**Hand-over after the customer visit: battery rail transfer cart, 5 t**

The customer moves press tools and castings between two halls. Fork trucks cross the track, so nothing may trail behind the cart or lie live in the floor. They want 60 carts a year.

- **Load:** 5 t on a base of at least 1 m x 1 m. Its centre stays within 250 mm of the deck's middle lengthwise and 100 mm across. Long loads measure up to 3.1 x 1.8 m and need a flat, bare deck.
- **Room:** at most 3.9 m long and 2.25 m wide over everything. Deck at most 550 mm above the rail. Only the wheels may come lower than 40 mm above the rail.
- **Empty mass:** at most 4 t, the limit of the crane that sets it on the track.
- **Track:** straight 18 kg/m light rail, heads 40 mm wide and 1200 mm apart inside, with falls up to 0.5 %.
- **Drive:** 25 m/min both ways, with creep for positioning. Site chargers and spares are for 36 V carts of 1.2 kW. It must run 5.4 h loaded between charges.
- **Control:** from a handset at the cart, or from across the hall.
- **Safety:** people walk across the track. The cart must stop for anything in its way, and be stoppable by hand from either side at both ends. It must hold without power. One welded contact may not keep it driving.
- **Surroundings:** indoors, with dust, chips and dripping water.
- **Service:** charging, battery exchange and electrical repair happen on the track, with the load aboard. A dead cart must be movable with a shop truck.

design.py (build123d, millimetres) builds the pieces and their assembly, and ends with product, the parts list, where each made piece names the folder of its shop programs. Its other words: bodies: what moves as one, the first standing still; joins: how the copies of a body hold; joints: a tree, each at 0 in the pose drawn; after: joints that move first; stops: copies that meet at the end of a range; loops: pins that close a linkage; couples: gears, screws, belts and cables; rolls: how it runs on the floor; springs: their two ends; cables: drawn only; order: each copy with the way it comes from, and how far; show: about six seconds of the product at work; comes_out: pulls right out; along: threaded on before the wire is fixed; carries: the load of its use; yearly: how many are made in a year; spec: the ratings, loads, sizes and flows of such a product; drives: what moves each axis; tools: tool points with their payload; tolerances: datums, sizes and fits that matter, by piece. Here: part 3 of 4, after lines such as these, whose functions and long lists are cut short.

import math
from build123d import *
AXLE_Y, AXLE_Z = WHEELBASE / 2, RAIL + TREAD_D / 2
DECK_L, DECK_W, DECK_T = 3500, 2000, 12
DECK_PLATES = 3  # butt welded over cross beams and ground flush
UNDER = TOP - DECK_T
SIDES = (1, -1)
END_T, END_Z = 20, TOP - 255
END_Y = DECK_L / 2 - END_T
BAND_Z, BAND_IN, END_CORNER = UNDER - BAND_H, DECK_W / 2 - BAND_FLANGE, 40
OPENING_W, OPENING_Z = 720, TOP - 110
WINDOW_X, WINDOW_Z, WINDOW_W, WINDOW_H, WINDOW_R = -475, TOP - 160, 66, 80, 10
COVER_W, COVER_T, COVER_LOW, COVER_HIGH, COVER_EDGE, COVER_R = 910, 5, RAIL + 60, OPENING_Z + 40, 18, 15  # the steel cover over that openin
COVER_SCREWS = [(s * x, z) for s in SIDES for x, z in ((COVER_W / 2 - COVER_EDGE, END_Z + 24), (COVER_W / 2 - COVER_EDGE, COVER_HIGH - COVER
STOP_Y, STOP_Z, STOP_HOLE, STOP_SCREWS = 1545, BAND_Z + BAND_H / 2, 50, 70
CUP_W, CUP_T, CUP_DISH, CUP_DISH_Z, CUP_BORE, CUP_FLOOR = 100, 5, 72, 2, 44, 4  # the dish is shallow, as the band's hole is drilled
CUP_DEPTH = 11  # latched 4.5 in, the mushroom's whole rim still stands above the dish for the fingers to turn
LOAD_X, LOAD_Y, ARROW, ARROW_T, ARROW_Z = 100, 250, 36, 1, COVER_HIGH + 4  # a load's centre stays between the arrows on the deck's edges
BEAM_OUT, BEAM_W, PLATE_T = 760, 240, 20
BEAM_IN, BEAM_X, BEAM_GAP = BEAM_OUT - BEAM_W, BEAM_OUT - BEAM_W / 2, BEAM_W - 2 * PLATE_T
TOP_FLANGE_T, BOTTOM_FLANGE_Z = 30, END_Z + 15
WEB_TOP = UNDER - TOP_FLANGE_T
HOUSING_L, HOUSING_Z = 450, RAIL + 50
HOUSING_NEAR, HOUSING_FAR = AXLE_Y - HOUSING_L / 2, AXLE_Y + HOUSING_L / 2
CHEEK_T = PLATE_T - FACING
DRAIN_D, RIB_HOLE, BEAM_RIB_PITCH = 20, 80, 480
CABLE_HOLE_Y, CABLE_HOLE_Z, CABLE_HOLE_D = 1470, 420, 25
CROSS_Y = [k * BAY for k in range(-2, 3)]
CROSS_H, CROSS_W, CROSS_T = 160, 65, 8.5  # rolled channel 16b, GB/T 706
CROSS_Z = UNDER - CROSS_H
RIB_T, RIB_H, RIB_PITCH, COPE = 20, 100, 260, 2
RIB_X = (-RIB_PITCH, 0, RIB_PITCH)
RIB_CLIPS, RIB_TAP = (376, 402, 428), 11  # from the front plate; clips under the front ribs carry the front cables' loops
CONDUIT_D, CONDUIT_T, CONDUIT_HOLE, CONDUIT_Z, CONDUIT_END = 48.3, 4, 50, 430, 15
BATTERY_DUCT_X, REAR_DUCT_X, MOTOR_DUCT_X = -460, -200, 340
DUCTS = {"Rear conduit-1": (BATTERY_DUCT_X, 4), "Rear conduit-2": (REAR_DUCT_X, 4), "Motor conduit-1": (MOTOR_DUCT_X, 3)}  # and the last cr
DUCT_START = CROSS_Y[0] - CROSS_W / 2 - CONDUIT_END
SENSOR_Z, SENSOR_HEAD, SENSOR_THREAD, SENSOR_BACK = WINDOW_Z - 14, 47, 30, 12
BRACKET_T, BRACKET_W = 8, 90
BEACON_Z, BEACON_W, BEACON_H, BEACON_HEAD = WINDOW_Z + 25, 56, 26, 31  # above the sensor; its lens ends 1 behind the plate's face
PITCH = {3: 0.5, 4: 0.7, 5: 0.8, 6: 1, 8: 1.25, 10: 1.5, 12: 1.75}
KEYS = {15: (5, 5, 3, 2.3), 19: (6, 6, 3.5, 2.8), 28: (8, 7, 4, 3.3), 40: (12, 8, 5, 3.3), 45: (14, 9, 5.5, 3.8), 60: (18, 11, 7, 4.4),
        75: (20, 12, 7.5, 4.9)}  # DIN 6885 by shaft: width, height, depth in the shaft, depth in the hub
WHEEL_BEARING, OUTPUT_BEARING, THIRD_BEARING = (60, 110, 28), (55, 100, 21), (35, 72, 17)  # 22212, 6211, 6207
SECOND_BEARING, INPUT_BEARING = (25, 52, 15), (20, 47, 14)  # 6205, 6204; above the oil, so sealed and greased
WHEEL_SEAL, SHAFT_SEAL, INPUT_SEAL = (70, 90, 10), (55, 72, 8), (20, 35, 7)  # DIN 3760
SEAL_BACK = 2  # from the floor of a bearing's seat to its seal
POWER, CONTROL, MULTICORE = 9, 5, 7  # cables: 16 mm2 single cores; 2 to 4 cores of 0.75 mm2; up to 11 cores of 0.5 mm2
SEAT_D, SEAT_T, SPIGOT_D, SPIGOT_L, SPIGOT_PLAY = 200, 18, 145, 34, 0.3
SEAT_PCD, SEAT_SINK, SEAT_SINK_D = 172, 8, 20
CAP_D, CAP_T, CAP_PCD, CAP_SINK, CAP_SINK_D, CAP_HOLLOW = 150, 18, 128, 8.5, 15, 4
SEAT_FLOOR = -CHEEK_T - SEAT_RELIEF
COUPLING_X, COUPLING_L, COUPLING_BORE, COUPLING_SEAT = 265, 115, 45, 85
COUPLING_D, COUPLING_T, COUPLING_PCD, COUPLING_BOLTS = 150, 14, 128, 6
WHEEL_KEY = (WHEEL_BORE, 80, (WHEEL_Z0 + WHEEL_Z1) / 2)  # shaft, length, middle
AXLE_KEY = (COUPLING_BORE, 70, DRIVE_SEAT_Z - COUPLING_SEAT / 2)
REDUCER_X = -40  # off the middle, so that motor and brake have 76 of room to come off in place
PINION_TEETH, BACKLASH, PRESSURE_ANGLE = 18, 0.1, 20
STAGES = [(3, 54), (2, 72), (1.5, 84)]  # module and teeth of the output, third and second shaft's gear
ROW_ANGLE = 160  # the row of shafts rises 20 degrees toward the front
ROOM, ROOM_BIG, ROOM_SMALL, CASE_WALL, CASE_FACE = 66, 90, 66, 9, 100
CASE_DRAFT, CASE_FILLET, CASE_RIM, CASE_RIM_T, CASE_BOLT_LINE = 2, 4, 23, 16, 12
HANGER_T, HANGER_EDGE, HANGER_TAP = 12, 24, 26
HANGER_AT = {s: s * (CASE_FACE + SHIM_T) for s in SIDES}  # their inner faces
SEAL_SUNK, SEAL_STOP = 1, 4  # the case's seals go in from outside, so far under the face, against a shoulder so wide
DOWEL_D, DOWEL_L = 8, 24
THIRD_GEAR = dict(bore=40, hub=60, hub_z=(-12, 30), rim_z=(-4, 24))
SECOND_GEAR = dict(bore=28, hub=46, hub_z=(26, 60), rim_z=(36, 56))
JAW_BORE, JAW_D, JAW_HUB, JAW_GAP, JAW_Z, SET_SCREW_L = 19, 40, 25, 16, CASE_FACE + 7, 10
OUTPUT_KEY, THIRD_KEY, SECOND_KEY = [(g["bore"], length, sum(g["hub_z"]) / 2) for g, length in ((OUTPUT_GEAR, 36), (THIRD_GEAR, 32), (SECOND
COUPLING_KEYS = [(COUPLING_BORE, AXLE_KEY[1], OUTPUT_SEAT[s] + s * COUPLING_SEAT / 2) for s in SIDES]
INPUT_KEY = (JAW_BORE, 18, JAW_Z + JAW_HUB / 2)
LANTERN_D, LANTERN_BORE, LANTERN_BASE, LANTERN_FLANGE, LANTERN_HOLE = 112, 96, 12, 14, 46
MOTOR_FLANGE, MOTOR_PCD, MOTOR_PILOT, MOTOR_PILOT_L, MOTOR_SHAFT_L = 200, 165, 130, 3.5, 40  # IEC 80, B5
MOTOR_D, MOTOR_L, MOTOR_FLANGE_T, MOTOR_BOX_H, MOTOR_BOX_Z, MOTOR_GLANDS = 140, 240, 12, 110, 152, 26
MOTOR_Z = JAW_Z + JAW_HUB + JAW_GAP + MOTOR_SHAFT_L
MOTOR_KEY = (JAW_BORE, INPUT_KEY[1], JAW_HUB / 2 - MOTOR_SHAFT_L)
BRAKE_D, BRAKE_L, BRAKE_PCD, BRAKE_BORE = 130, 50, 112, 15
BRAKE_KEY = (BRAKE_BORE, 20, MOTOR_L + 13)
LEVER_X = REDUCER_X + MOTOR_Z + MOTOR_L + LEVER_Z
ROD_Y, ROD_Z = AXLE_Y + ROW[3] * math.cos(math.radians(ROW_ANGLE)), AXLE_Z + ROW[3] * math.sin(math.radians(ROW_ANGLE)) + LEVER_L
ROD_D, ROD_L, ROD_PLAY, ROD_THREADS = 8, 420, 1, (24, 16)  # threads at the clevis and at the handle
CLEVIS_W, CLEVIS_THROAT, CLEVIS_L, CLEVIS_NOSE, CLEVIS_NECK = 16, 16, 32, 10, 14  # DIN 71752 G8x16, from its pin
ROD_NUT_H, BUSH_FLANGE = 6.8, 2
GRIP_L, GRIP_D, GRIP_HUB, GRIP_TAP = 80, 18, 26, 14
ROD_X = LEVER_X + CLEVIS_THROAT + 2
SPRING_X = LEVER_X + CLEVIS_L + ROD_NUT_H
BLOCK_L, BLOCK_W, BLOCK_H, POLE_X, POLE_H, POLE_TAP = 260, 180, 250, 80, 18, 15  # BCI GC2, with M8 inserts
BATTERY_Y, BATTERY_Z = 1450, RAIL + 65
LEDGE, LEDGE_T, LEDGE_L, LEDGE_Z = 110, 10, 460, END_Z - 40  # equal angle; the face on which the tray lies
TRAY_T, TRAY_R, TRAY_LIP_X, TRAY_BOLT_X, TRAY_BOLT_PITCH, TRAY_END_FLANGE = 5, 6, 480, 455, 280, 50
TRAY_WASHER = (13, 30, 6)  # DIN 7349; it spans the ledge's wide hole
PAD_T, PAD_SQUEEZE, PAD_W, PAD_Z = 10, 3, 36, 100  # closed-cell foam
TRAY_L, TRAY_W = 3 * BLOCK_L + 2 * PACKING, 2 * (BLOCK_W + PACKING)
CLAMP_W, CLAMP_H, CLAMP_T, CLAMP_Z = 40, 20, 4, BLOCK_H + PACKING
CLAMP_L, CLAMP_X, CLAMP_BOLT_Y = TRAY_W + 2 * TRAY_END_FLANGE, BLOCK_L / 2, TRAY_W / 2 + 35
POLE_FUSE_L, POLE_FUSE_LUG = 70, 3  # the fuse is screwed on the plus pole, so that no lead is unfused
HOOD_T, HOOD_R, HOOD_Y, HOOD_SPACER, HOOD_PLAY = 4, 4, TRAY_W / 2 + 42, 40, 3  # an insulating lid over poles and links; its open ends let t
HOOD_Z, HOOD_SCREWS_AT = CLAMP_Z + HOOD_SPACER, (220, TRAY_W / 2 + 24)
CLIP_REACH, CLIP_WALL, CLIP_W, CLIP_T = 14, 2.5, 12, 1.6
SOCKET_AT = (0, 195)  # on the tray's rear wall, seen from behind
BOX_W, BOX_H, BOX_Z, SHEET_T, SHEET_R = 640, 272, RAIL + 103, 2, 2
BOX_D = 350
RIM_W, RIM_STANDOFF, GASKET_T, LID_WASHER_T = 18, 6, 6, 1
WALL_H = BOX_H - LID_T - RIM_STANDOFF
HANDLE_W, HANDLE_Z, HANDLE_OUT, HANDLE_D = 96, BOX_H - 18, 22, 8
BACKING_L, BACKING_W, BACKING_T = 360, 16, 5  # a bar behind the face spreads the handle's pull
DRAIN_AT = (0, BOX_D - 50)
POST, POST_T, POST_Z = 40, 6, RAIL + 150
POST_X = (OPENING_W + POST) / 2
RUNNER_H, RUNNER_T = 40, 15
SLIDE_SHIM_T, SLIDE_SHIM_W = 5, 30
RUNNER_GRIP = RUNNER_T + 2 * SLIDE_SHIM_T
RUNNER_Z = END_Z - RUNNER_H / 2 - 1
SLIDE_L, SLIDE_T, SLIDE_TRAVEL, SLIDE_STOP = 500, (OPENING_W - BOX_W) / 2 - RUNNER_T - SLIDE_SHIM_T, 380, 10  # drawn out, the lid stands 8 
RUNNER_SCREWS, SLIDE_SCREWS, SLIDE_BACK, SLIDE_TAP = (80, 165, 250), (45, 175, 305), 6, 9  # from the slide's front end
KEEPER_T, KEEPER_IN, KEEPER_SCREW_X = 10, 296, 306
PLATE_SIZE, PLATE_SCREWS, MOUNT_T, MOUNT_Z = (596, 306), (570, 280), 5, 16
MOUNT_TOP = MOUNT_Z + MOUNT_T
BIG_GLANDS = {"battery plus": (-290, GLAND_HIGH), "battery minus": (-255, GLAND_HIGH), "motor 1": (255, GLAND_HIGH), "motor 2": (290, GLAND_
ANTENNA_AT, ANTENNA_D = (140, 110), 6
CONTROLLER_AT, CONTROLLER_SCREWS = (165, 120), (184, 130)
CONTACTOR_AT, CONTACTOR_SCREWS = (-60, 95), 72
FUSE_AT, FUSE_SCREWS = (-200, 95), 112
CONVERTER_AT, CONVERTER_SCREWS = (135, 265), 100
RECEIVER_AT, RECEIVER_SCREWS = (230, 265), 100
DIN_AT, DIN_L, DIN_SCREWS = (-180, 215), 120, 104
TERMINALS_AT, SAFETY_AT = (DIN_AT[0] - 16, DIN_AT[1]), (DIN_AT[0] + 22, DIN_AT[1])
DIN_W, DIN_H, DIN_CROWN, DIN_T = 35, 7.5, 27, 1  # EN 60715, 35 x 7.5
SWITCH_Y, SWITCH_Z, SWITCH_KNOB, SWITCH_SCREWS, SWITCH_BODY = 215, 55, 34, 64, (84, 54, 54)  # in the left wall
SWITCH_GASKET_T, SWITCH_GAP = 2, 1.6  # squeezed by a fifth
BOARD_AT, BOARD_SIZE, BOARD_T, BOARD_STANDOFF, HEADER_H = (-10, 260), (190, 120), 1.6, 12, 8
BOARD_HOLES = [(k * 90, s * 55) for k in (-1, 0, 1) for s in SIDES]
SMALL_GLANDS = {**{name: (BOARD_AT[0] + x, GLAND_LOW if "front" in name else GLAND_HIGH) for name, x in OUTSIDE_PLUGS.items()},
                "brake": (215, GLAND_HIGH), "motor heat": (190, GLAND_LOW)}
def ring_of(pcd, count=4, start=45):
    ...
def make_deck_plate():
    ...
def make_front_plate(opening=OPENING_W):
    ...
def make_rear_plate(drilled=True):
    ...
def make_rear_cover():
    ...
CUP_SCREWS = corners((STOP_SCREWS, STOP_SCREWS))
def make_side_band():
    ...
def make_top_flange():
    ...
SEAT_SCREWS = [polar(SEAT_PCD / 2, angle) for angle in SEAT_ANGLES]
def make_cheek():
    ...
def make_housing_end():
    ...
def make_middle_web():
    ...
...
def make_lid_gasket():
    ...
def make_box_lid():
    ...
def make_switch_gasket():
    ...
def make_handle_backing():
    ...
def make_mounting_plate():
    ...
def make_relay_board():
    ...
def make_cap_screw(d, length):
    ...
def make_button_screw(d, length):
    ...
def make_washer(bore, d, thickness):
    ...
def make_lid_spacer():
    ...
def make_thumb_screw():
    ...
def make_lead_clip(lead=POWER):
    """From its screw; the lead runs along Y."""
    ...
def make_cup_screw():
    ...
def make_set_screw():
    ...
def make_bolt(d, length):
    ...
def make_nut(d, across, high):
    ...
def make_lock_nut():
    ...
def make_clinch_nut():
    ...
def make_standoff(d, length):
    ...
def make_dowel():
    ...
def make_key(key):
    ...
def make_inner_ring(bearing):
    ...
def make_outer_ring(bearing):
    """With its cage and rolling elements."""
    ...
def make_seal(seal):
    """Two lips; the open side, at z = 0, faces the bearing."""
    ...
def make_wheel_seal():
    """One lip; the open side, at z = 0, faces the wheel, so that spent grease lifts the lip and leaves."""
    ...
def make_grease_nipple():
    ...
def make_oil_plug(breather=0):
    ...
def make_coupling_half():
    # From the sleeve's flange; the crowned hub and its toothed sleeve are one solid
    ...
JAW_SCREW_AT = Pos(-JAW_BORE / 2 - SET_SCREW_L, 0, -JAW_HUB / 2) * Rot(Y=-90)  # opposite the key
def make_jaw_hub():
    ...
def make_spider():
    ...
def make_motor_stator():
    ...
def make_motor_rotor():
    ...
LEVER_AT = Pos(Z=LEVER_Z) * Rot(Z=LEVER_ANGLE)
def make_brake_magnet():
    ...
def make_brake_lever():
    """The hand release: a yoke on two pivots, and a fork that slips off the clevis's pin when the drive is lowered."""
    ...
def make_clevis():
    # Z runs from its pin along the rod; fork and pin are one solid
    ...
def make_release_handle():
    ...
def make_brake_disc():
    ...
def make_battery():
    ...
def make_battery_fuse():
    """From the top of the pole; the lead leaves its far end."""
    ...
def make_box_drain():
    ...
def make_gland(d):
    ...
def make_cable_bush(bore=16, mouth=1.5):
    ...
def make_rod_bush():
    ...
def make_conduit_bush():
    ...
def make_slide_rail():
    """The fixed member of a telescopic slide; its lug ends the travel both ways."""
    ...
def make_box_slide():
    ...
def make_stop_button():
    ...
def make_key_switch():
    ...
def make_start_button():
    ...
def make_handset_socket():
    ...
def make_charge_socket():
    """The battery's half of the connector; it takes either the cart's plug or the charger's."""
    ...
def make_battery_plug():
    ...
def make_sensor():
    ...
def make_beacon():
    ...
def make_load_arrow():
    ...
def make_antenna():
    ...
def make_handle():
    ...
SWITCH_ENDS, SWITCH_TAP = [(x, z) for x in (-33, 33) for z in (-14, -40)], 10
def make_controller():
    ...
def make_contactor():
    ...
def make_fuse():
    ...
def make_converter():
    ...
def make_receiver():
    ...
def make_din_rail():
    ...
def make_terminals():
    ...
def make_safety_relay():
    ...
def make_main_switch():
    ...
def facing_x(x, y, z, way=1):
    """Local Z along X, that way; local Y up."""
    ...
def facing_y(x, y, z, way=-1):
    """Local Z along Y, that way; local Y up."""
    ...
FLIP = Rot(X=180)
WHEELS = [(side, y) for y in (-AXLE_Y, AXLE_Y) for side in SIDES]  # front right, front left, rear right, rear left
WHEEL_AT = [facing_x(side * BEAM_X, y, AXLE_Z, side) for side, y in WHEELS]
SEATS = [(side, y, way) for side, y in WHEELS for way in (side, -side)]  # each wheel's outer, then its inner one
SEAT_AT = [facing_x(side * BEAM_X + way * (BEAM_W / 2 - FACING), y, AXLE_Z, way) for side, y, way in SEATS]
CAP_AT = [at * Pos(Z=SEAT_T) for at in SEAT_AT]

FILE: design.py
OPEN_SEATS = [k for k, (side, y, way) in enumerate(SEATS) if y > 0 and way != side]
BLIND_SEATS = [k for k in range(len(SEATS)) if k not in OPEN_SEATS]
GRID = [(x, bay) for bay in range(4) for x in RIB_X if (x, bay) != (0, 3)]  # the drive hangers stand for the missing rib
REDUCER = facing_x(REDUCER_X, AXLE_Y, AXLE_Z)
MESH = [0]  # how far each shaft is turned, so that its pinion's teeth lie in the gaps of the gear before it
for _, teeth in STAGES:
    MESH.append(ROW_ANGLE + 180 - (0.5 - (ROW_ANGLE - MESH[-1]) * teeth / 360) % 1 * 360 / PINION_TEETH)
BORE_AT = [REDUCER * Pos(*at) for at in SHAFTS]
SHAFT_AT = [at * Rot(Z=angle) for at, angle in zip(BORE_AT, MESH)]
MOTOR_AT, ROTOR_AT = BORE_AT[3] * Pos(Z=MOTOR_Z), SHAFT_AT[3] * Pos(Z=MOTOR_Z) * Rot(Z=60)
JAW_AT = [SHAFT_AT[3] * Pos(Z=JAW_Z + JAW_HUB), ROTOR_AT * Pos(Z=-MOTOR_SHAFT_L) * FLIP]
BRAKE_AT = MOTOR_AT * Pos(Z=MOTOR_L)
COUPLING_AT = [facing_x(s * COUPLING_X, AXLE_Y, AXLE_Z) * (FLIP if s > 0 else Pos()) for s in SIDES] + [facing_x(s * COUPLING_X, AXLE_Y, AXLE_Z, s) for s in SIDES]
COUPLING_BOLT_AT = [at * Pos(x, y) for at in COUPLING_AT[2:] for x, y in ring_of(COUPLING_PCD, COUPLING_BOLTS, 0)]
BATTERY = Pos(0, BATTERY_Y, BATTERY_Z)
TRAY_WALL = BATTERY * facing_y(0, TRAY_W / 2 + TRAY_T, 0, 1)
TRAY_BOLT_AT = [Pos(x, BATTERY_Y + y, LEDGE_Z - LEDGE_T) * FLIP for x, y in TRAY_BOLTS]
CLAMP_AT = [BATTERY * Pos(s * CLAMP_X, 0, CLAMP_Z) * Rot(Z=90) for s in SIDES]
BLOCKS = [(k * BLOCK_L, row * BLOCK_W / 2) for row in (-1, 1) for k in (-1, 0, 1)]
BOX = Pos(0, -END_Y, BOX_Z)
FACE, BACK = facing_y(0, -END_Y, BOX_Z), facing_y(0, BOX_D - END_Y, BOX_Z)  # on the outer faces, local Z toward the front
MOUNT = BOX * Pos(Z=MOUNT_TOP)
SLIDE_AT = [Plane((s * (BOX_W / 2 + SLIDE_T), SHEET_T - END_Y, RUNNER_Z), (0, 1, 0), (-s, 0, 0)).location for s in SIDES]
SWITCH_AT = facing_x(SHEET_T + SWITCH_GAP - BOX_W / 2, SWITCH_Y - END_Y, BOX_Z + SWITCH_Z, -1)
RIM_AT = BOX * Pos(0, BOX_D / 2, WALL_H)
POLE_FUSE_AT = BATTERY * Pos(BLOCKS[-1][0] + POLE_X, BLOCKS[-1][1], BLOCK_H + POLE_H)
REAR_FACE = facing_y(0, END_Y + END_T, 0)  # local Z toward the front
STOPS = [(side, end) for end in (-1, 1) for side in SIDES]  # in the order of the wheels
STOP_AT = [facing_x(side * DECK_W / 2, end * STOP_Y, STOP_Z, side) for side, end in STOPS]
ARROW_AT = [*(facing_x(s * DECK_W / 2, k * LOAD_Y, ARROW_Z, s) for s in SIDES for k in SIDES),
            *(facing_y(k * LOAD_X, end * (END_Y + END_T), ARROW_Z, end) for end in (-1, 1) for k in SIDES)]
SENSOR_AT = [facing_y(WINDOW_X, end * (END_Y - SENSOR_BACK), SENSOR_Z, end) for end in (-1, 1)]
BEACON_AT = [at * Pos(Y=BEACON_Z - SENSOR_Z) for at in SENSOR_AT]
LOOP_CLIP_AT = {name: Plane((side * RIB_PITCH, RIB_CLIPS[k] - END_Y, OPENING_Z), (0, 1, 0), (0, 0, -1)).location
                for name, side, k in (("front right stop", 1, 0), ("front left stop", -1, 0), ("front beacon", -1, 1), ("front sensor", -1, 2))}


def paired(bearing, k):
    """The places of a reducer shaft's two bearings: motor side, cover side."""
    return [BORE_AT[k] * Pos(Z=ROOM), BORE_AT[k] * Pos(Z=-ROOM - bearing[2])]


def on_rod(x):
    return facing_x(x, ROD_Y, ROD_Z)


def copies(piece, places):
    return [place * piece for place in places]


if __name__ == "__main__":
    assembly = Compound(children=[
        *copies(make_deck_plate(), [Pos(0, k * DECK_L / DECK_PLATES, UNDER) for k in (-1, 0, 1)]),  # Deck plate
        facing_y(0, -END_Y, 0) * make_front_plate(),  # Front plate-1
        REAR_FACE * make_rear_plate(),  # Rear plate-1

        *copies(make_side_band(), [facing_x(s * DECK_W / 2, 0, BAND_Z, -s) for s in SIDES]),  # Side band
        *copies(make_top_flange(), [Pos(s * BEAM_X, 0, WEB_TOP) for s in SIDES]),  # Top flange
        *copies(make_cheek(), [at * Pos(Z=-CHEEK_T) for at in SEAT_AT]),  # Cheek
        *copies(make_housing_end(), [facing_y(side * BEAM_X, y + end * HOUSING_L / 2, 0, -end) for side, y in WHEELS for end in SIDES]),  # Housing end
        *copies(make_middle_web(), [facing_x(s * BEAM_X + way * (BEAM_W - PLATE_T) / 2 - PLATE_T / 2, 0, 0) for s in SIDES for way in (s, -s)]),  # Middle web
        *copies(make_end_web(), [facing_x(side * BEAM_X + way * (BEAM_W - PLATE_T) / 2, 0, 0, y / AXLE_Y) * Pos(Z=-PLATE_T / 2) for side, y, way in SEATS]),  # End web
        *copies(make_beam_rib(), [facing_y(s * BEAM_X, k * BEAM_RIB_PITCH + PLATE_T / 2, 0) for s in SIDES for k in (-1, 0, 1)]),  # Beam rib
        *copies(make_middle_flange(), [Pos(s * BEAM_X, 0, BOTTOM_FLANGE_Z) for s in SIDES]),  # Middle flange
        *copies(make_end_flange(), [Pos(side * BEAM_X, y / AXLE_Y * (END_Y + HOUSING_FAR) / 2, BOTTOM_FLANGE_Z) for side, y in WHEELS]),  # End flange
        *copies(make_cross_beam(), [Pos(0, y - CROSS_W / 2, CROSS_Z + CROSS_H / 2) * Rot(X=-90) for y in CROSS_Y]),  # Cross beam
        *copies(make_outrigger(), [facing_y(0, y, 0, -s) * Pos(Z=-RIB_T / 2) for s in SIDES for y in CROSS_Y]),  # Outrigger
        *copies(make_front_rib(), [facing_x(x - RIB_T / 2, -END_Y, 0) for x in RIB_X]),  # Front rib
        *copies(make_grid_rib(), [facing_x(x - RIB_T / 2, INSIDE_Y[bay], 0) for x, bay in GRID]),  # Grid rib
        *copies(make_rear_rib(), [facing_x(x - RIB_T / 2, INSIDE_Y[4], 0) for x in RIB_X]),  # Rear rib
        *copies(make_drive_hanger(), [facing_x(REDUCER_X + x, INSIDE_Y[3], 0) for x in (HANGER_AT[1], HANGER_AT[-1] - HANGER_T)]),  # Drive hanger
        facing_y(MOTOR_DUCT_X, DUCT_START, CONDUIT_Z, 1) * make_motor_conduit(),  # Motor conduit-1
        *copies(make_rear_conduit(), [facing_y(x, DUCT_START, CONDUIT_Z, 1) for x in (BATTERY_DUCT_X, REAR_DUCT_X)]),  # Rear conduit
        *copies(make_front_post(), [Pos(s * POST_X, POST / 2 - END_Y) for s in SIDES]),  # Front post
        *copies(make_rear_post(), [Pos(s * POST_X, BOX_D - POST - END_Y) for s in SIDES]),  # Rear post
        *copies(make_runner(), [at * Pos(-SHEET_T, 0, -RUNNER_T - SLIDE_SHIM_T) for at in SLIDE_AT]),  # Runner
        *copies(make_sensor_bracket(), [at * Pos(0, -SENSOR_Z, -BRACKET_T) for at in SENSOR_AT]),  # Sensor bracket
        *copies(make_battery_ledge(), [Pos(s * BEAM_IN, BATTERY_Y, LEDGE_Z - LEDGE_T) * Rot(Z=90 + 90 * s) for s in SIDES]),  # Battery ledge

        *copies(make_wheel(), WHEEL_AT),  # Wheel
        *copies(make_idle_axle(), WHEEL_AT[:2]),  # Idle axle
        *copies(make_drive_axle(), WHEEL_AT[2:]),  # Drive axle
        *copies(make_key(WHEEL_KEY), [at * Pos(Z=WHEEL_KEY[2]) for at in WHEEL_AT]),  # Wheel key
        *copies(make_bearing_seat(), SEAT_AT),  # Bearing seat
        *copies(make_cap_screw(12, 25), [at * Pos(x, y, SEAT_T - SEAT_SINK) for at in SEAT_AT for x, y in SEAT_SCREWS]),  # Seat screw
        *copies(make_wheel_seal(), [at * Pos(Z=SEAT_FLOOR - SEAL_BACK - WHEEL_SEAL[2]) for at in SEAT_AT]),  # Wheel seal
        *copies(make_inner_ring(WHEEL_BEARING), [at * Pos(Z=-CHEEK_T) for at in SEAT_AT]),  # Wheel bearing inner
        *copies(make_outer_ring(WHEEL_BEARING), [at * Pos(Z=-CHEEK_T) for at in SEAT_AT]),  # Wheel bearing outer
        *copies(make_blind_cap(), [CAP_AT[k] for k in BLIND_SEATS]),  # Blind cap
        *copies(make_open_cap(), [CAP_AT[k] for k in OPEN_SEATS]),  # Open cap
        *copies(make_cap_screw(8, 25), [at * Pos(x, y, CAP_T - CAP_SINK) for at in CAP_AT for x, y in CAP_SCREWS]),  # Cap screw
        *copies(make_grease_nipple(), [at * Pos(*NIPPLE_AT, CAP_T) for at in CAP_AT]),  # Grease nipple
        *copies(make_seal(SHAFT_SEAL), [*(CAP_AT[k] * Pos(Z=CAP_SEAL_Z) for k in OPEN_SEATS), *(facing_x(REDUCER_X + s * (CASE_FACE - SEAL_SUNK - SHAFT_SEAL[2]), AXLE_Y, AXLE_Z, s) for s in SIDES)]),  # Shaft seal

        REDUCER * make_gear_case(),  # Gear case-1
        REDUCER * make_gear_cover(),  # Gear cover-1
        *copies(make_dowel(), [REDUCER * Pos(x, y, -DOWEL_L / 2) for x, y in CASE_DOWELS]),  # Case dowel
        *copies(make_cap_screw(8, 30), [REDUCER * Pos(x, y, SPOT_DEPTH - CASE_RIM_T) * FLIP for x, y in CASE_SCREWS]),  # Case screw
        REDUCER * Pos(*OIL_PLUGS[0], -CASE_FACE) * FLIP * make_oil_plug(),  # Drain plug-1
        REDUCER * Pos(*OIL_PLUGS[1], -CASE_FACE) * FLIP * make_oil_plug(8),  # Breather plug-1
        REDUCER * Pos(*OIL_PLUGS[2], -CASE_FACE) * FLIP * make_oil_plug(),  # Level plug-1
        *copies(make_bolt(12, 35), [REDUCER * Pos(x, y, HANGER_AT[s] + s * HANGER_T) * Rot(X=90 - 90 * s) for s in SIDES for x, y in HANGER_BOLTS]),  # Hanger bolt
        *copies(make_hanger_shim(), [REDUCER * Pos(x, y, z) * Rot(Z=UPPER - 90) for z in (CASE_FACE, HANGER_AT[-1]) for x, y in HANGER_BOLTS]),  # Hanger shim
        SHAFT_AT[0] * make_output_shaft(),  # Output shaft-1
        SHAFT_AT[1] * make_third_shaft(),  # Third shaft-1
        SHAFT_AT[2] * make_second_shaft(),  # Second shaft-1
        SHAFT_AT[3] * make_input_shaft(),  # Input shaft-1
        SHAFT_AT[0] * make_output_gear(),  # Output gear-1
        SHAFT_AT[1] * make_third_gear(),  # Third gear-1
        SHAFT_AT[2] * make_second_gear(),  # Second gear-1
        SHAFT_AT[0] * Pos(Z=OUTPUT_KEY[2]) * make_key(OUTPUT_KEY),  # Output key-1
        SHAFT_AT[1] * Pos(Z=THIRD_KEY[2]) * make_key(THIRD_KEY),  # Third key-1
        SHAFT_AT[2] * Pos(Z=SECOND_KEY[2]) * make_key(SECOND_KEY),  # Second key-1
        SHAFT_AT[0] * Pos(Z=-ROOM) * make_output_spacer(),  # Output spacer-1
        SHAFT_AT[1] * Pos(Z=THIRD_GEAR["hub_z"][1]) * make_third_spacer(),  # Third spacer-1
        SHAFT_AT[2] * Pos(Z=SECOND_GEAR["hub_z"][1]) * make_second_spacer(),  # Second spacer-1
        *copies(make_inner_ring(OUTPUT_BEARING), paired(OUTPUT_BEARING, 0)),  # Output bearing inner
        *copies(make_outer_ring(OUTPUT_BEARING), paired(OUTPUT_BEARING, 0)),  # Output bearing outer
        *copies(make_inner_ring(THIRD_BEARING), paired(THIRD_BEARING, 1)),  # Third bearing inner
        *copies(make_outer_ring(THIRD_BEARING), paired(THIRD_BEARING, 1)),  # Third bearing outer
        *copies(make_inner_ring(SECOND_BEARING), paired(SECOND_BEARING, 2)),  # Second bearing inner
        *copies(make_outer_ring(SECOND_BEARING), paired(SECOND_BEARING, 2)),  # Second bearing outer
        *copies(make_inner_ring(INPUT_BEARING), paired(INPUT_BEARING, 3)),  # Input bearing inner
        *copies(make_outer_ring(INPUT_BEARING), paired(INPUT_BEARING, 3)),  # Input bearing outer
        BORE_AT[3] * Pos(Z=INPUT_FACE - SEAL_SUNK - INPUT_SEAL[2]) * make_seal(INPUT_SEAL),  # Input seal-1
        BORE_AT[3] * Pos(Z=CASE_FACE) * make_lantern(),  # Lantern-1
        *copies(make_cap_screw(8, 25), [REDUCER * Pos(x, y, CASE_FACE + LANTERN_BASE) for x, y in LANTERN_SCREWS]),  # Lantern screw
        *copies(make_key(INPUT_KEY), [SHAFT_AT[3] * Pos(Z=INPUT_KEY[2]), ROTOR_AT * Pos(Z=MOTOR_KEY[2])]),  # Jaw key
        *copies(make_jaw_hub(), JAW_AT),  # Jaw hub
        *copies(make_set_screw(), [at * JAW_SCREW_AT for at in JAW_AT]),  # Jaw set screw
        JAW_AT[0] * make_spider(),  # Spider-1
        MOTOR_AT * make_motor_stator(),  # Motor stator-1
        ROTOR_AT * make_motor_rotor(),  # Motor rotor-1
        *copies(make_cap_screw(10, 25), [MOTOR_AT * Pos(x, y, MOTOR_FLANGE_T) for x, y in ring_of(MOTOR_PCD)]),  # Motor screw
        BRAKE_AT * make_brake_magnet(),  # Brake magnet-1
        BRAKE_AT * LEVER_AT * make_brake_lever(),  # Brake lever-1
        ROTOR_AT * Pos(Z=MOTOR_L) * make_brake_disc(),  # Brake disc-1
        ROTOR_AT * Pos(Z=BRAKE_KEY[2]) * make_key(BRAKE_KEY),  # Brake key-1
        *copies(make_cap_screw(6, 60), [BRAKE_AT * Pos(x, y, BRAKE_L) for x, y in ring_of(BRAKE_PCD, 3, 30)]),  # Brake screw
        on_rod(LEVER_X) * make_clevis(),  # Clevis-1
        on_rod(ROD_X) * make_release_rod(),  # Release rod-1
        on_rod(LEVER_X + CLEVIS_L) * make_nut(ROD_D, 13, ROD_NUT_H),  # Rod nut-1
        on_rod(SPRING_X) * make_release_spring(),  # Release spring-1
        *copies(make_rod_bush(), [on_rod(BEAM_OUT), on_rod(BEAM_IN) * FLIP]),  # Rod bush
        on_rod(ROD_X + ROD_L - GRIP_TAP) * make_release_handle(),  # Release handle-1
        *copies(make_coupling_half(), COUPLING_AT),  # Coupling half
        *copies(make_key(AXLE_KEY), [*(REDUCER * Pos(Z=key[2]) for key in COUPLING_KEYS), *(at * Pos(Z=AXLE_KEY[2]) for at in WHEEL_AT[2:])]),  # Coupling key
        *copies(make_bolt(10, 45), [at * Pos(Z=COUPLING_T) for at in COUPLING_BOLT_AT]),  # Coupling bolt
        *copies(make_lock_nut(), [at * Pos(Z=-COUPLING_T) * FLIP for at in COUPLING_BOLT_AT]),  # Coupling nut

        BATTERY * make_battery_tray(),  # Battery tray-1
        *copies(make_tray_end(), [BATTERY * Rot(Z=90 * s) * Pos(TRAY_W / 2, 0) for s in SIDES]),  # Tray end
        *copies(make_nut(12, 19, 10), [Pos(x, BATTERY_Y + y, LEDGE_Z + TRAY_T) for x, y in TRAY_BOLTS]),  # Tray nut
        *copies(make_battery(), [BATTERY * Pos(*at) for at in BLOCKS]),  # Battery
        *copies(make_battery_clamp(), CLAMP_AT),  # Battery clamp
        *copies(make_long_pad(), [BATTERY * facing_y(0, s * TRAY_W / 2, PAD_Z, s) for s in SIDES]),  # Long pad
        *copies(make_end_pad(), [*(BATTERY * facing_x(s * TRAY_L / 2, 0, PAD_Z, s) for s in SIDES), *CLAMP_AT]),  # End pad
        POLE_FUSE_AT * make_battery_fuse(),  # Battery fuse-1
        POLE_FUSE_AT * Pos(Z=POLE_FUSE_LUG) * make_cap_screw(8, 16),  # Fuse screw-1
        TRAY_WALL * Pos(*SOCKET_AT) * make_charge_socket(),  # Charge socket-1
        TRAY_WALL * Pos(*SOCKET_AT) * make_battery_plug(),  # Battery plug-1
        *copies(make_cap_screw(5, 10), [TRAY_WALL * Pos(x, y, FOOT_T) for x, y in WALL_FIXINGS]),  # Socket screw
        *copies(make_bolt(10, 25), [BATTERY * Pos(x, y, CLAMP_Z + CLAMP_T) for x, y in CLAMP_BOLTS]),  # Clamp bolt
        *copies(make_lock_nut(), [BATTERY * Pos(x, y, CLAMP_Z - TRAY_T) * FLIP for x, y in CLAMP_BOLTS]),  # Clamp nut
        *copies(make_washer(*TRAY_WASHER), TRAY_BOLT_AT),  # Tray washer
        *copies(make_bolt(12, 35), [at * Pos(Z=TRAY_WASHER[2]) for at in TRAY_BOLT_AT]),  # Tray bolt
        *copies(make_lead_clip(), [BATTERY * Pos(x, y, CLAMP_Z) * Rot(Z=180 * k) for k, (x, y) in enumerate(CLIP_SCREWS)]),  # Lead clip
        *copies(make_cap_screw(5, 10), [BATTERY * Pos(x, y, CLAMP_Z + CLIP_T) for x, y in CLIP_SCREWS]),  # Clip screw
        *copies(make_lid_spacer(), [BATTERY * Pos(x, y, CLAMP_Z) for x, y in HOOD_SCREWS]),  # Lid spacer
        BATTERY * Rot(Z=90) * make_battery_lid(),  # Battery lid-1
        *copies(make_thumb_screw(), [BATTERY * Pos(x, y, HOOD_Z + HOOD_T) for x, y in HOOD_SCREWS]),  # Spacer screw
        REAR_FACE * Pos(Z=-COVER_T) * make_rear_cover(),  # Rear cover-1
        *copies(make_button_screw(8, 20), [REAR_FACE * Pos(x, z, -COVER_T) * FLIP for x, z in COVER_SCREWS]),  # Cover screw

        BOX * Pos(0, BOX_D / 2) * make_box_shell(),  # Box shell-1
        FACE * Pos(Z=-SHEET_T) * make_box_front(),  # Box front-1
        BACK * make_box_back(),  # Box back-1
        RIM_AT * make_box_rim(),  # Box rim-1
        *copies(make_standoff(5, RIM_STANDOFF), [RIM_AT * Pos(*at) for at in LID_SCREWS]),  # Rim standoff
        RIM_AT * Pos(Z=SHEET_T) * make_lid_gasket(),  # Lid gasket-1
        BOX * Pos(0, BOX_D / 2) * make_box_lid(),  # Box lid-1
        *copies(make_washer(5.3, 10, LID_WASHER_T), [BOX * Pos(x, BOX_D / 2 + y, BOX_H) for x, y in LID_SCREWS]),  # Lid washer
        *copies(make_button_screw(5, 10), [BOX * Pos(x, BOX_D / 2 + y, BOX_H + LID_WASHER_T) for x, y in LID_SCREWS]),  # Lid screw
        BOX * Pos(*DRAIN_AT) * FLIP * make_box_drain(),  # Box drain-1
        *copies(make_box_slide(), SLIDE_AT),  # Box slide
        *copies(make_slide_rail(), SLIDE_AT),  # Slide rail
        *copies(make_cap_screw(5, 10), [at * Pos(x, 0, SLIDE_T + SHEET_T) for at in SLIDE_AT for x in SLIDE_SCREWS]),  # Slide screw
        *copies(make_slide_shim(), [at * Pos(x, 0, -z) for z in (SLIDE_SHIM_T, RUNNER_GRIP) for at in SLIDE_AT for x in RUNNER_SCREWS]),  # Slide shim
        *copies(make_cap_screw(5, 30), [at * Pos(x, 0, -RUNNER_GRIP) * FLIP for at in SLIDE_AT for x in RUNNER_SCREWS]),  # Runner screw
        *copies(make_keeper(), [facing_y(0, -END_Y, RUNNER_Z) * Rot(Z=90 - 90 * s) for s in SIDES]),  # Keeper
        *copies(make_button_screw(6, 16), [facing_y(s * x, -END_Y - KEEPER_T, RUNNER_Z) for s in SIDES for x, _ in KEEPER_HOLES]),  # Keeper screw
        *copies(make_clinch_nut(), [FACE * Pos(x, z, -SHEET_T) * FLIP for x, z in KEEPER_NUTS]),  # Clinch nut
        FACE * Pos(Z=-SHEET_T - BACKING_T) * make_handle_backing(),  # Handle backing-1
        *copies(make_button_screw(6, 10), [FACE * Pos(*at) for at in FACE_SCREWS]),  # Face screw
        FACE * Pos(0, HANDLE_Z) * make_handle(),  # Handle-1
        *copies(make_cap_screw(4, 16), [FACE * Pos(x, z, -SHEET_T - BACKING_T) * FLIP for x, z in HANDLE_SCREWS]),  # Handle screw
        FACE * Pos(*FITTINGS[0]) * make_key_switch(),  # Key switch-1
        FACE * Pos(*FITTINGS[1]) * make_start_button(),  # Start button-1
        FACE * Pos(*FITTINGS[2]) * make_handset_socket(),  # Handset socket-1
        *copies(make_nut(22, 27, 4), [*(FACE * Pos(x, z, -SHEET_T) * FLIP for x, z in FITTINGS), *(at * Pos(Z=-CUP_DEPTH - CUP_FLOOR) * FLIP for at in STOP_AT),
                                      *(at * Pos(Z=-BRACKET_T) * FLIP for at in BEACON_AT)]),  # Panel nut
        *copies(make_gland(16), [BACK * Pos(*at) * FLIP for at in BIG_GLANDS.values()]),  # Power gland
        *copies(make_nut(16, 20, 4), [BACK * Pos(*at, SHEET_T) for at in BIG_GLANDS.values()]),  # Power gland nut
        *copies(make_gland(12), [BACK * Pos(*at) * FLIP for at in SMALL_GLANDS.values()]),  # Signal gland
        *copies(make_nut(12, 15, 4), [*(BACK * Pos(*at, SHEET_T) for at in SMALL_GLANDS.values()), BOX * Pos(*DRAIN_AT, SHEET_T)]),  # Signal gland nut
        BACK * Pos(*ANTENNA_AT) * FLIP * make_antenna(),  # Antenna-1
        BACK * Pos(*ANTENNA_AT, SHEET_T) * make_nut(ANTENNA_D, 8, 2.5),  # Antenna nut-1
        *copies(make_standoff(6, MOUNT_Z), [BOX * Pos(*at) for at in PLATE_FIXINGS]),  # Plate standoff
        BOX * Pos(Z=MOUNT_Z) * make_mounting_plate(),  # Mounting plate-1
        *copies(make_cap_screw(6, 12), [MOUNT * Pos(*at) for at in PLATE_FIXINGS]),  # Plate screw
        MOUNT * Pos(*CONTROLLER_AT) * make_controller(),  # Controller-1
        MOUNT * Pos(*CONTACTOR_AT) * make_contactor(),  # Contactor-1
        MOUNT * Pos(*FUSE_AT) * make_fuse(),  # Fuse-1
        MOUNT * Pos(*CONVERTER_AT) * make_converter(),  # Converter-1
        MOUNT * Pos(*RECEIVER_AT) * make_receiver(),  # Receiver-1
        MOUNT * Pos(*DIN_AT) * make_din_rail(),  # DIN rail-1
        MOUNT * Pos(*TERMINALS_AT) * make_terminals(),  # Terminals-1
        MOUNT * Pos(*SAFETY_AT) * make_safety_relay(),  # Safety relay-1
        SWITCH_AT * make_main_switch(),  # Main switch-1
        SWITCH_AT * make_switch_gasket(),  # Switch gasket-1
        *copies(make_button_screw(6, 12), [SWITCH_AT * Pos(*at, SWITCH_GAP + SHEET_T) for at in SWITCH_FIXINGS]),  # Switch screw
        *copies(make_cap_screw(5, 10), [MOUNT * Pos(x, y, FOOT_T) for x, y in DEVICE_FIXINGS]),  # Device screw
        *copies(make_cap_screw(5, 6), [MOUNT * Pos(x, y, DIN_T) for x, y in DIN_FIXINGS]),  # Rail screw
        *copies(make_standoff(3, BOARD_STANDOFF), [BOX * Pos(x, y, MOUNT_Z) for x, y in BOARD_FIXINGS]),  # Board standoff
        BOX * Pos(*BOARD_AT, MOUNT_Z + BOARD_STANDOFF) * make_relay_board(),  # Relay board-1
        *copies(make_cap_screw(3, 8), [BOX * Pos(x, y, MOUNT_Z + BOARD_STANDOFF + BOARD_T) for x, y in BOARD_FIXINGS]),  # Board screw

        *copies(make_stop_cup(), STOP_AT),  # Stop cup
        *copies(make_cup_screw(), [at * Pos(x, y, CUP_T) for at in STOP_AT for x, y in CUP_SCREWS]),  # Cup screw
        *copies(make_stop_button(), [at * Pos(Z=-CUP_DEPTH) for at in STOP_AT]),  # Stop button
        *copies(make_cable_bush(), [facing_x(side * BEAM_X + way * BEAM_W / 2, math.copysign(CABLE_HOLE_Y, y), CABLE_HOLE_Z, way) for side, y, way in SEATS]),  # Cable bush
        *copies(make_conduit_bush(), [facing_y(x, y, CONDUIT_Z, way) for x, last in DUCTS.values() for y, way in ((DUCT_START, -1), (INSIDE_Y[last] + CONDUIT_END, 1))]),  # Conduit bush
        *copies(make_lead_clip(CONTROL), LOOP_CLIP_AT.values()),  # Loop clip
        *copies(make_cap_screw(5, 10), [at * Pos(Z=CLIP_T) for at in LOOP_CLIP_AT.values()]),  # Clip screw
        *copies(make_sensor(), SENSOR_AT),  # Obstacle sensor
        *copies(make_nut(SENSOR_THREAD, 36, 5), [at * Pos(Z=-BRACKET_T) * FLIP for at in SENSOR_AT]),  # Sensor nut
        *copies(make_beacon(), BEACON_AT),  # Beacon
        *copies(make_load_arrow(), ARROW_AT),  # Load arrow
    ])


# ================================================================ product
def named(piece, numbers):
    """Copies of a piece by their places in the assembly, counted from 0; or the first so many."""
    return [f"{piece}-{k + 1}" for k in (range(numbers) if isinstance(numbers, int) else numbers)]


def one(piece, k=0):
    return f"{piece}-{k + 1}"


def made(material, finish, *pieces):
    return {piece: {"folder": piece.lower().replace(" ", "_"), "material": material, "finish": finish} for piece in pieces}


def thread(male, d, pitch, z0, z1, at=(0, 0)):
    return {"male": male, "d": d, "pitch": pitch, "from": [*at, z0], "to": [*at, z1]}


def bought(name, finish, material, grams, *threads):
    return {"bought": name, "finish": finish, "material": material, "grams": grams, **({"threads": list(threads)} if threads else {})}


def bearing_rings(piece, name, grams):
    return {f"{piece} inner": bought(name, "steel", "bearing steel 100Cr6", round(0.3 * grams)), f"{piece} outer": bought(name, "steel", "bearing steel 100Cr6", round(0.7 * grams))}


def key_bought(key):
    width, height, _, _ = KEYS[key[0]]
    return bought(f"parallel key DIN 6885 A {width}x{height}x{key[1]}", "steel", "steel C45", round(width * height * key[1] * 0.0075))


YELLOW, DARK, BOX_GREY, DRIVE_BLUE = "#f6d200 paint", "#292b2b paint", "#3b4250 paint", "#4a7391 paint"
S235, GEAR_STEEL, BLACK = "mild steel S235", "case-hardening steel 16MnCr5", "black plastic"
MOTOR = "DC motor 36 V 1.2 kW 40 A 1500 rpm, permanent magnet, IEC 80 B5, with a second shaft end and an NC thermal switch 130 C in its brush gear"
BRAKE = "spring-applied electromagnetic brake 16 N m, 24 V 30 W, with a spring-return hand release"
SLIDE = f"telescopic ball slide 40 x 20, {SLIDE_L} long, {SLIDE_TRAVEL} travel, 60 kg a pair, with end stops"
CONNECTOR = "keyed battery connector, plug and socket, 2 poles, 48 V 120 A"
JAW = "jaw coupling size 19, 17 N m"
PIECES = {
    **made(S235, YELLOW, "Deck plate", "Front plate", "Rear plate", "Side band", "Cross beam", "Outrigger", "Front rib", "Grid rib", "Rear rib", "Drive hanger",
           "Motor conduit", "Rear conduit", "Front post", "Rear post", "Runner", "Keeper", "Rear cover"),
    **made(S235, DARK, "Top flange", "Cheek", "Housing end", "Middle web", "End web", "Beam rib", "Middle flange", "End flange", "Sensor bracket",
           "Battery ledge", "Battery tray", "Tray end", "Battery clamp"),
    **made("alloy steel 42CrMo4", DARK, "Wheel"),
    **made("steel C45", "steel", "Idle axle", "Drive axle", "Output spacer", "Third spacer", "Second spacer"),
    **made("ductile iron", DARK, "Bearing seat", "Blind cap", "Open cap"),
    **made("cast iron", DRIVE_BLUE, "Gear case", "Gear cover", "Lantern"),
    **made(GEAR_STEEL, "steel", "Third shaft", "Second shaft", "Input shaft", "Output gear", "Third gear", "Second gear"),
    **made("alloy steel 42CrMo4", "steel", "Output shaft"),
    **made("steel DC01", BOX_GREY, "Box shell", "Box front", "Box back", "Box rim", "Box lid"),
    **made("galvanised steel DX51D", "zinc steel", "Hanger shim", "Slide shim"),
    **made(S235, "zinc steel", "Mounting plate", "Handle backing", "Release rod"),
    **made("spring steel", "zinc steel", "Release spring"),
    **made("foam", "black rubber", "Long pad", "End pad", "Lid gasket"),
    **made("rubber EPDM", "black rubber", "Switch gasket"),
    **made("ABS V0", BLACK, "Battery lid"),
    **made("PETG", "#2463c4 plastic", "Stop cup"),
    **made("FR4", "green plastic", "Relay board"),
    **{piece: {"bought": name} for piece, name in {
        "Case dowel": "ISO2338 8x24", "Jaw set screw": "ISO4026 M5x10", "Case screw": "ISO4762 M8x30", "Hanger bolt": "ISO4017 M12x35", "Lantern screw": "ISO4762 M8x25",
        "Motor screw": "ISO4762 M10x25", "Brake screw": "ISO4762 M6x60", "Coupling bolt": "ISO4017 M10x45", "Coupling nut": "ISO7040 M10",
        "Clamp bolt": "ISO4017 M10x25", "Clamp nut": "ISO7040 M10", "Tray bolt": "ISO4017 M12x35", "Clinch nut": "CLINCH M6",
        "Handle screw": "ISO4762 M4x16", "Power gland": "GLAND M16", "Signal gland": "GLAND M12", "Plate standoff": "STANDOFF M6x16",
        "Plate screw": "ISO4762 M6x12", "Device screw": "ISO4762 M5x10", "Board standoff": "STANDOFF M3x12", "Board screw": "ISO4762 M3x8",
        "Fuse screw": "ISO4762 M8x16", "Socket screw": "ISO4762 M5x10", "Clip screw": "ISO4762 M5x10", "Cover screw": "ISO7380 M8x20", "Rod nut": "ISO4032 M8",
        "Rim standoff": "STANDOFF M5x6", "Lid washer": "NYLON M5", "Rail screw": "ISO4762 M5x6", "Slide screw": "ISO4762 M5x10", "Runner screw": "ISO4762 M5x30"}.items()},
    "Seat screw": {"bought": "ISO4762 M12x25", "finish": DARK},
    "Cap screw": {"bought": "ISO4762 M8x25", "finish": DARK},
    "Keeper screw": {"bought": "ISO7380 M6x16", "finish": YELLOW},
    "Lid screw": {"bought": "ISO7380 M5x10", "finish": "blackened steel"},
    "Face screw": {"bought": "ISO7380 M6x10", "finish": "blackened steel"},
    "Switch screw": {"bought": "ISO7380 M6x12", "finish": "blackened steel"},
    "Cup screw": {"bought": "ISO10642 M4x12"},
    **bearing_rings("Wheel bearing", "spherical roller bearing 22212, 60x110x28", 1150),
    **bearing_rings("Output bearing", "ball bearing 6211, 55x100x21", 610),
    **bearing_rings("Third bearing", "ball bearing 6207, 35x72x17", 290),
    **bearing_rings("Second bearing", "sealed ball bearing 6205-2RS, 25x52x15", 130),
    **bearing_rings("Input bearing", "sealed ball bearing 6204-2RS, 20x47x14", 110),
    "Wheel seal": bought("shaft seal DIN 3760 A 70x90x10", "black rubber", "rubber NBR", 35),
    "Shaft seal": bought("double-lip shaft seal DIN 3760 AS 55x72x8", "black rubber", "rubber NBR", 22),
    "Input seal": bought("double-lip shaft seal DIN 3760 AS 20x35x7", "black rubber", "rubber NBR", 7),
    "Wheel key": key_bought(WHEEL_KEY), "Coupling key": key_bought(AXLE_KEY), "Output key": key_bought(OUTPUT_KEY),
    "Third key": key_bought(THIRD_KEY), "Second key": key_bought(SECOND_KEY), "Jaw key": key_bought(INPUT_KEY), "Brake key": key_bought(BRAKE_KEY),
    "Grease nipple": bought("grease nipple DIN 71412 A M6", "blackened steel", "steel", 3, thread(True, 6, 1, 0, -5.5)),
    "Drain plug": bought("magnetic oil drain plug M12 with sealing ring", "zinc steel", "steel", 22, thread(True, 12, 1.75, 0, -12)),
    "Level plug": bought("oil level plug M12 with sealing ring", "zinc steel", "steel", 22, thread(True, 12, 1.75, 0, -12)),
    "Breather plug": bought("oil filler and breather plug M12 with sealing ring", "brass", "brass", 25, thread(True, 12, 1.75, 0, -12)),
    "Jaw hub": bought(JAW + ", hub bored 19", "steel", "steel", 190,
                      {"male": False, "d": 5, "pitch": PITCH[5], "from": [-JAW_D / 2, 0, -JAW_HUB / 2], "to": [-JAW_BORE / 2, 0, -JAW_HUB / 2]}),
    "Spider": bought(JAW + ", spider 98 Shore A", "red plastic", "TPU", 9),
    "Coupling half": bought("crowned gear coupling half, 1100 N m, bored 45, with a long sleeve", "blackened steel", "steel", 4900),
    "Motor stator": bought(MOTOR, DRIVE_BLUE, "steel", 15000, *(thread(False, 6, 1, MOTOR_L, MOTOR_L - 16, at) for at in ring_of(BRAKE_PCD, 3, 30))),
    "Motor rotor": bought(MOTOR, "copper", "steel", 8000),
    "Brake magnet": bought(BRAKE, "zinc steel", "steel", 2300),
    "Brake lever": bought(BRAKE, "zinc steel", "steel", 220),
    "Brake disc": bought(BRAKE, "dark grey plastic", "aluminium", 300),
    "Clevis": bought("clevis DIN 71752 G8x16 with its pin", "zinc steel", "steel", 45, thread(False, ROD_D, PITCH[ROD_D], CLEVIS_L, CLEVIS_THROAT)),
    "Release handle": bought("T-handle 80 with an M8 insert", "red plastic", "PA6", 35, thread(False, ROD_D, PITCH[ROD_D], 0, GRIP_TAP)),
    "Rod bush": bought("ribbed push-in guide bushing for a 25 mm hole, bore 9", BLACK, "PA6", 10),
    "Battery": bought("sealed lead-acid traction battery 6 V 180 Ah, size GC2", "#4c5054 plastic", "ABS", 32000,
                      *(thread(False, 8, PITCH[8], BLOCK_H + POLE_H, BLOCK_H + POLE_H - POLE_TAP, (s * POLE_X, 0)) for s in SIDES)),
    "Lid spacer": bought("hexagon spacer M6 x 40, male and female", "zinc steel", "steel", 26, thread(True, 6, 1, 0, -8), thread(False, 6, 1, HOOD_SPACER, HOOD_SPACER - 12)),
    "Spacer screw": bought("knurled thumb screw DIN 653 M6x12, nylon", BLACK, "PA6", 3, thread(True, 6, 1, 0, -12)),
    "Lead clip": bought("rubber-lined cable clamp DIN 3016, 9 x 12, M5", "zinc steel", "steel", 6),
    "Loop clip": bought("rubber-lined cable clamp DIN 3016, 5 x 12, M5", "zinc steel", "steel", 5),
    "Box drain": bought("drain and breather plug M12, IP66", BLACK, "PA6", 3, thread(True, 12, 1.5, 0, -8)),
    "Tray nut": bought("hexagon weld nut DIN 929 M12", DARK, "steel", 14, thread(False, 12, 1.75, 0, 10)),
    "Tray washer": bought("heavy washer DIN 7349 for M12, 13x30x6", "zinc steel", "steel", 27),
    "Slide rail": bought(SLIDE, "zinc steel", "steel", 900, *(thread(False, 5, 0.8, 0, SLIDE_BACK, (x, 0)) for x in RUNNER_SCREWS)),
    "Box slide": bought(SLIDE, "zinc steel", "steel", 700, *(thread(False, 5, 0.8, SLIDE_T, SLIDE_T - SLIDE_TAP, (x, 0)) for x in SLIDE_SCREWS)),
    "Handle": bought("bow handle, 96 centres, M4", "chrome", "stainless steel 304", 45, *(thread(False, 4, 0.7, 0, 10, (x, 0)) for x, z in HANDLE_SCREWS)),
    "Key switch": bought("key switch 22 mm, off - radio - handset, 4 contacts, 48 V 10 A, IP65 with its panel gasket", "chrome", "brass", 70, thread(True, 22, 1, 0, -14)),
    "Start button": bought("push button 22 mm, 1 NO, 24 V 5 A, IP65 with its panel gasket", "chrome", "brass", 45, thread(True, 22, 1, 0, -14)),
    "Handset socket": bought("keyed panel socket 22 mm, 10 poles, 5 A, IP65 with its panel gasket and a cap that bridges both stop loops", "chrome", "brass", 50, thread(True, 22, 1, 0, -14)),
    "Stop button": bought("emergency stop button 22 mm, 40 mm mushroom, twist release, 2 NC, 24 V 5 A", "red plastic", "PA6", 60, thread(True, 22, 1, -3, -14)),
    "Panel nut": bought("panel nut M22x1", "nickel", "brass", 7, thread(False, 22, 1, 0, 4)),
    "Power gland nut": bought("gland lock nut M16x1.5", "nickel", "brass", 5, thread(False, 16, 1.5, 0, 4)),
    "Signal gland nut": bought("gland lock nut M12x1.5", "nickel", "brass", 3, thread(False, 12, 1.5, 0, 4)),
    "Antenna": bought("stub antenna 433 MHz, panel mounting, IP65 with its gasket", BLACK, "TPE", 15, thread(True, ANTENNA_D, 0.75, 0, -10)),
    "Antenna nut": bought("panel nut M6x0.75", "nickel", "brass", 0.6, thread(False, ANTENNA_D, 0.75, 0, 2.5)),
    "Controller": bought("four-quadrant PWM controller for a DC motor, 36 V, 60 A rated, 150 A peak, with 0-5 V speed input, precharge, contactor and brake outputs, "
                         "zero-position interlock, and an I2t limit set to 40 A and to 80 A for 10 s",
                         BLACK, "aluminium", 1700),
    "Safety relay": bought("two-channel safety relay 24 V 2 W, 3 force-guided NO contacts 6 A, monitored reset, clips on a DIN rail", "yellow plastic", "PA6", 190),
    "Contactor": bought("DC main contactor 48 V 100 A, coil 24 V 8 W, with an NC mirror contact", BLACK, "PBT", 400),
    "Fuse": bought("ANL fuse 80 A 80 V in its holder", "#c9c5b8 plastic", "PBT", 150),
    "Battery fuse": bought("ignition-protected battery terminal fuse 100 A 58 V for an M8 pole, in its insulating holder", "#c9c5b8 plastic", "PBT", 90),
    "Converter": bought("DC/DC converter 36 V to 24 V, 120 W", "aluminium", "aluminium", 420),
    "Receiver": bought("radio remote receiver 433 MHz, 24 V 2 W, with two relays in series for forward and two for reverse, a start relay, two stop relays and a 0-5 V speed output", "orange plastic", "PA6", 300),
    "DIN rail": bought("DIN rail EN 60715 35x7.5, 120 long", "zinc steel", "steel", 41),
    "Main switch": bought("battery isolator switch, 2 poles, 48 V 100 A, panel mounting, with a sealed spindle IP65", BLACK, "PA6", 320, *(thread(False, 6, 1, 0, -SWITCH_TAP, at) for at in SWITCH_FIXINGS)),
    "Terminals": bought("four terminals 10 mm2, the first with a 5 A 58 V fuse, clip on a DIN rail", "grey plastic", "PA6", 130),
    "Cable bush": bought("ribbed push-in cable bushing for a 25 mm hole", BLACK, "PA6", 7),
    "Conduit bush": bought("ribbed push-in end bushing for DN40 steel conduit", BLACK, "PA6", 6),
    "Obstacle sensor": bought("60 GHz radar area sensor, 140 x 30 degrees, 0.1 to 3 m, with a rectangular field, M30 mounting, 24 V 2 W, NC output", "stainless steel", "stainless steel 304", 210, thread(True, SENSOR_THREAD, 1.5, 0, -50)),
    "Sensor nut": bought("sensor nut M30x1.5", "nickel", "brass", 18, thread(False, SENSOR_THREAD, 1.5, 0, 5)),
    "Beacon": bought("LED flashing beacon with sounder, 24 V 5 W, 100 dB, amber light behind a smoked lens, 22 mm panel mounting", "#2b2420 plastic", "PC", 70,
                     thread(True, 22, 1, 0, -16)),
    "Charge socket": bought(CONNECTOR, BLACK, "PA6", 170),
    "Load arrow": bought("self-adhesive aluminium arrow 36 x 36 x 1, black", DARK, "aluminium", 1.7),
    "Battery plug": bought(CONNECTOR, BLACK, "PA6", 150),
}


def joined(how, pairs):
    return [[a, b, how] for a, b in pairs]


def deck_over(y):
    return one("Deck plate", min(int((y + DECK_L / 2) / DECK_L * DECK_PLATES), DECK_PLATES - 1))


def end_plate(y):
    return "Front plate-1" if y < 0 else "Rear plate-1"


def inner_web(side, y, inner=1):
    """The plate of a main beam that faces the middle of the cart at y."""
    k = SIDES.index(side) * 2 + inner
    return one("Middle web", k) if abs(y) < HOUSING_NEAR else one("Cheek" if abs(y) < HOUSING_FAR else "End web", k + 4 * (y > 0))


def outer_web(side, y):
    return inner_web(side, y, 0)


# MAG fillet and butt welds; the plates meet without their root gaps and beads
WELDS = [("Deck plate-1", "Deck plate-2"), ("Deck plate-2", "Deck plate-3"),
         *((long, deck) for long in named("Top flange", 2) + named("Side band", 2) for deck in named("Deck plate", 3)),
         *(pair for k, (side, y, way) in enumerate(SEATS) for pair in (
             (one("Cheek", k), one("Top flange", k // 2 % 2)), (one("Cheek", k), one("Housing end", k // 2 * 2)), (one("Cheek", k), one("Housing end", k // 2 * 2 + 1)),
             (one("Cheek", k), one("Middle web", k % 4)), (one("Cheek", k), one("End web", k)), (one("End web", k), one("Top flange", k // 2 % 2)),
             (one("End web", k), one("End flange", k // 2)), (one("End web", k), end_plate(y)))),
         *((one("Middle web", k), one(flange, k // 2)) for k in range(4) for flange in ("Top flange", "Middle flange")),
         *((one("Beam rib", k), other) for k in range(6) for other in (one("Top flange", k // 3), one("Middle web", k // 3 * 2), one("Middle web", k // 3 * 2 + 1))),
         *((one("Cross beam", k), other) for k, y in enumerate(CROSS_Y) for other in (deck_over(y + 1), *(inner_web(s, y) for s in SIDES))),
         *((one("Outrigger", 5 * j + k), other) for j, s in enumerate(SIDES) for k, y in enumerate(CROSS_Y) for other in (deck_over(y + 1), outer_web(s, y), one("Side band", j))),
         *((rib, other) for rib in named("Front rib", 3) for other in ("Deck plate-1", "Cross beam-1", "Front plate-1")),
         *((rib, other) for rib in named("Rear rib", 3) for other in ("Deck plate-3", "Cross beam-5", "Rear plate-1")),
         *((one("Grid rib", k), other) for k, (x, bay) in enumerate(GRID) for other in (deck_over(CROSS_Y[bay] + 1), *named("Cross beam", (bay, bay + 1)))),
         *((hanger, other) for hanger in named("Drive hanger", 2) for other in ("Deck plate-3", "Cross beam-4", "Cross beam-5")),
         *((end_plate(y), other) for y in (-END_Y, END_Y) for other in (deck_over(y), *named("Side band", 2))),
         *((pipe, beam) for pipe, (x, last) in DUCTS.items() for beam in named("Cross beam", (0, last))),
         *((one(post, k), other) for post in ("Front post", "Rear post") for k in (0, 1) for other in ("Deck plate-1", one("Runner", k))),
         *((one("Sensor bracket", k), other) for k, y in enumerate((-END_Y, END_Y)) for other in (deck_over(y), inner_web(-1, y))),
         *((one("Battery ledge", k), inner_web(s, BATTERY_Y)) for k, s in enumerate(SIDES)),
         *(("Battery tray-1", other) for other in named("Tray end", 2) + named("Tray nut", 4)),
         *(("Box shell-1", other) for other in ("Box front-1", "Box back-1", "Box rim-1")), ("Box rim-1", "Box front-1"), ("Box rim-1", "Box back-1")]
AXLES = named("Idle axle", 2) + named("Drive axle", 2)
REDUCER_SHAFTS, CASE_HALVES = ("Output", "Third", "Second", "Input"), ("Gear case-1", "Gear cover-1")
PRESSED = [*zip(named("Wheel", 4), AXLES),
           *((one("Wheel bearing inner", k), AXLES[k // 2]) for k in range(8)),
           *zip(named("Wheel seal", 8), named("Bearing seat", 8)),
           *zip(named("Shaft seal", 4), (*named("Open cap", 2), *CASE_HALVES)), ("Input seal-1", "Gear case-1"),
           *((f"{shaft} gear-1", f"{shaft} shaft-1") for shaft in REDUCER_SHAFTS[:3]),
           *((ring, f"{shaft} shaft-1") for shaft in REDUCER_SHAFTS for ring in named(f"{shaft} bearing inner", 2)),
           *((dowel, "Gear case-1") for dowel in named("Case dowel", 2)),
           ("Brake disc-1", "Motor rotor-1"),  # the splined hub and the disc that floats on it are one solid
           *zip(named("Coupling half", 4), ("Output shaft-1", "Output shaft-1", *AXLES[2:])),
           *((nut, "Box front-1") for nut in named("Clinch nut", 2)),
           *((standoff, "Box rim-1") for standoff in named("Rim standoff", len(LID_SCREWS))),
           *((standoff, "Box shell-1") for standoff in named("Plate standoff", 4)),
           *((standoff, "Mounting plate-1") for standoff in named("Board standoff", len(BOARD_HOLES))),
           # Bushes grip by their ribs, and seals by their rubber jackets; they have their holes' sizes
           *zip(named("Cable bush", 8), named("End web", 8)), *zip(named("Rod bush", 2), named("Middle web", 2)),
           *zip(named("Conduit bush", 6), (pipe for pipe in DUCTS for end in SIDES))]
GLUED = [*zip(named("Long pad", 2), named("Tray end", 2)), *zip(named("End pad", 4), ("Battery tray-1", "Battery tray-1", *named("Battery clamp", 2))),
         ("Lid gasket-1", "Box rim-1"),
         *zip(named("Load arrow", 8), (plate for plate in ("Side band-1", "Side band-2", "Front plate-1", "Rear plate-1") for k in SIDES))]
DEVICES = ["Controller-1", "Contactor-1", "Fuse-1", "Converter-1", "Receiver-1", "DIN rail-1", "Relay board-1"]
DEVICE_SCREWS = named("Device screw", len(DEVICE_FIXINGS)) + named("Rail screw", 2) + named("Board screw", len(BOARD_HOLES))
CLIPPED, ON_FACE = ["Terminals-1", "Safety relay-1"], ["Key switch-1", "Start button-1", "Handset socket-1", "Handle-1"]
GLANDS = named("Power gland", len(BIG_GLANDS)) + named("Signal gland", len(SMALL_GLANDS)) + ["Antenna-1"]
GLAND_NUTS = named("Power gland nut", len(BIG_GLANDS)) + named("Signal gland nut", len(SMALL_GLANDS)) + ["Antenna nut-1"]
DRAIN_NUT = one("Signal gland nut", len(SMALL_GLANDS))
CONTROL_BOX = ["Box shell-1", "Box front-1", "Box back-1", "Box rim-1", "Lid gasket-1", "Box lid-1", "Mounting plate-1", "Main switch-1", "Switch gasket-1", "Handle backing-1",
               "Box drain-1", DRAIN_NUT, *DEVICES, *DEVICE_SCREWS, *CLIPPED, *ON_FACE, *GLANDS, *GLAND_NUTS,
               *(copy for piece in ("Rim standoff", "Lid washer", "Lid screw") for copy in named(piece, len(LID_SCREWS))),
               *named("Keeper screw", (0, 2)), *named("Board standoff", len(BOARD_HOLES)),
               *(copy for piece, count in {"Box slide": 2, "Slide screw": 6, "Keeper": 2, "Clinch nut": 2, "Face screw": 2, "Handle screw": 2, "Panel nut": 3,
                                           "Plate standoff": 4, "Plate screw": 4, "Switch screw": 2}.items() for copy in named(piece, count))]
LOCKS = {"right lock": "Keeper screw-2", "left lock": "Keeper screw-4"}  # the screws in the posts; with these out, box and keepers are drawn forward
LOCK_TURNS = 8
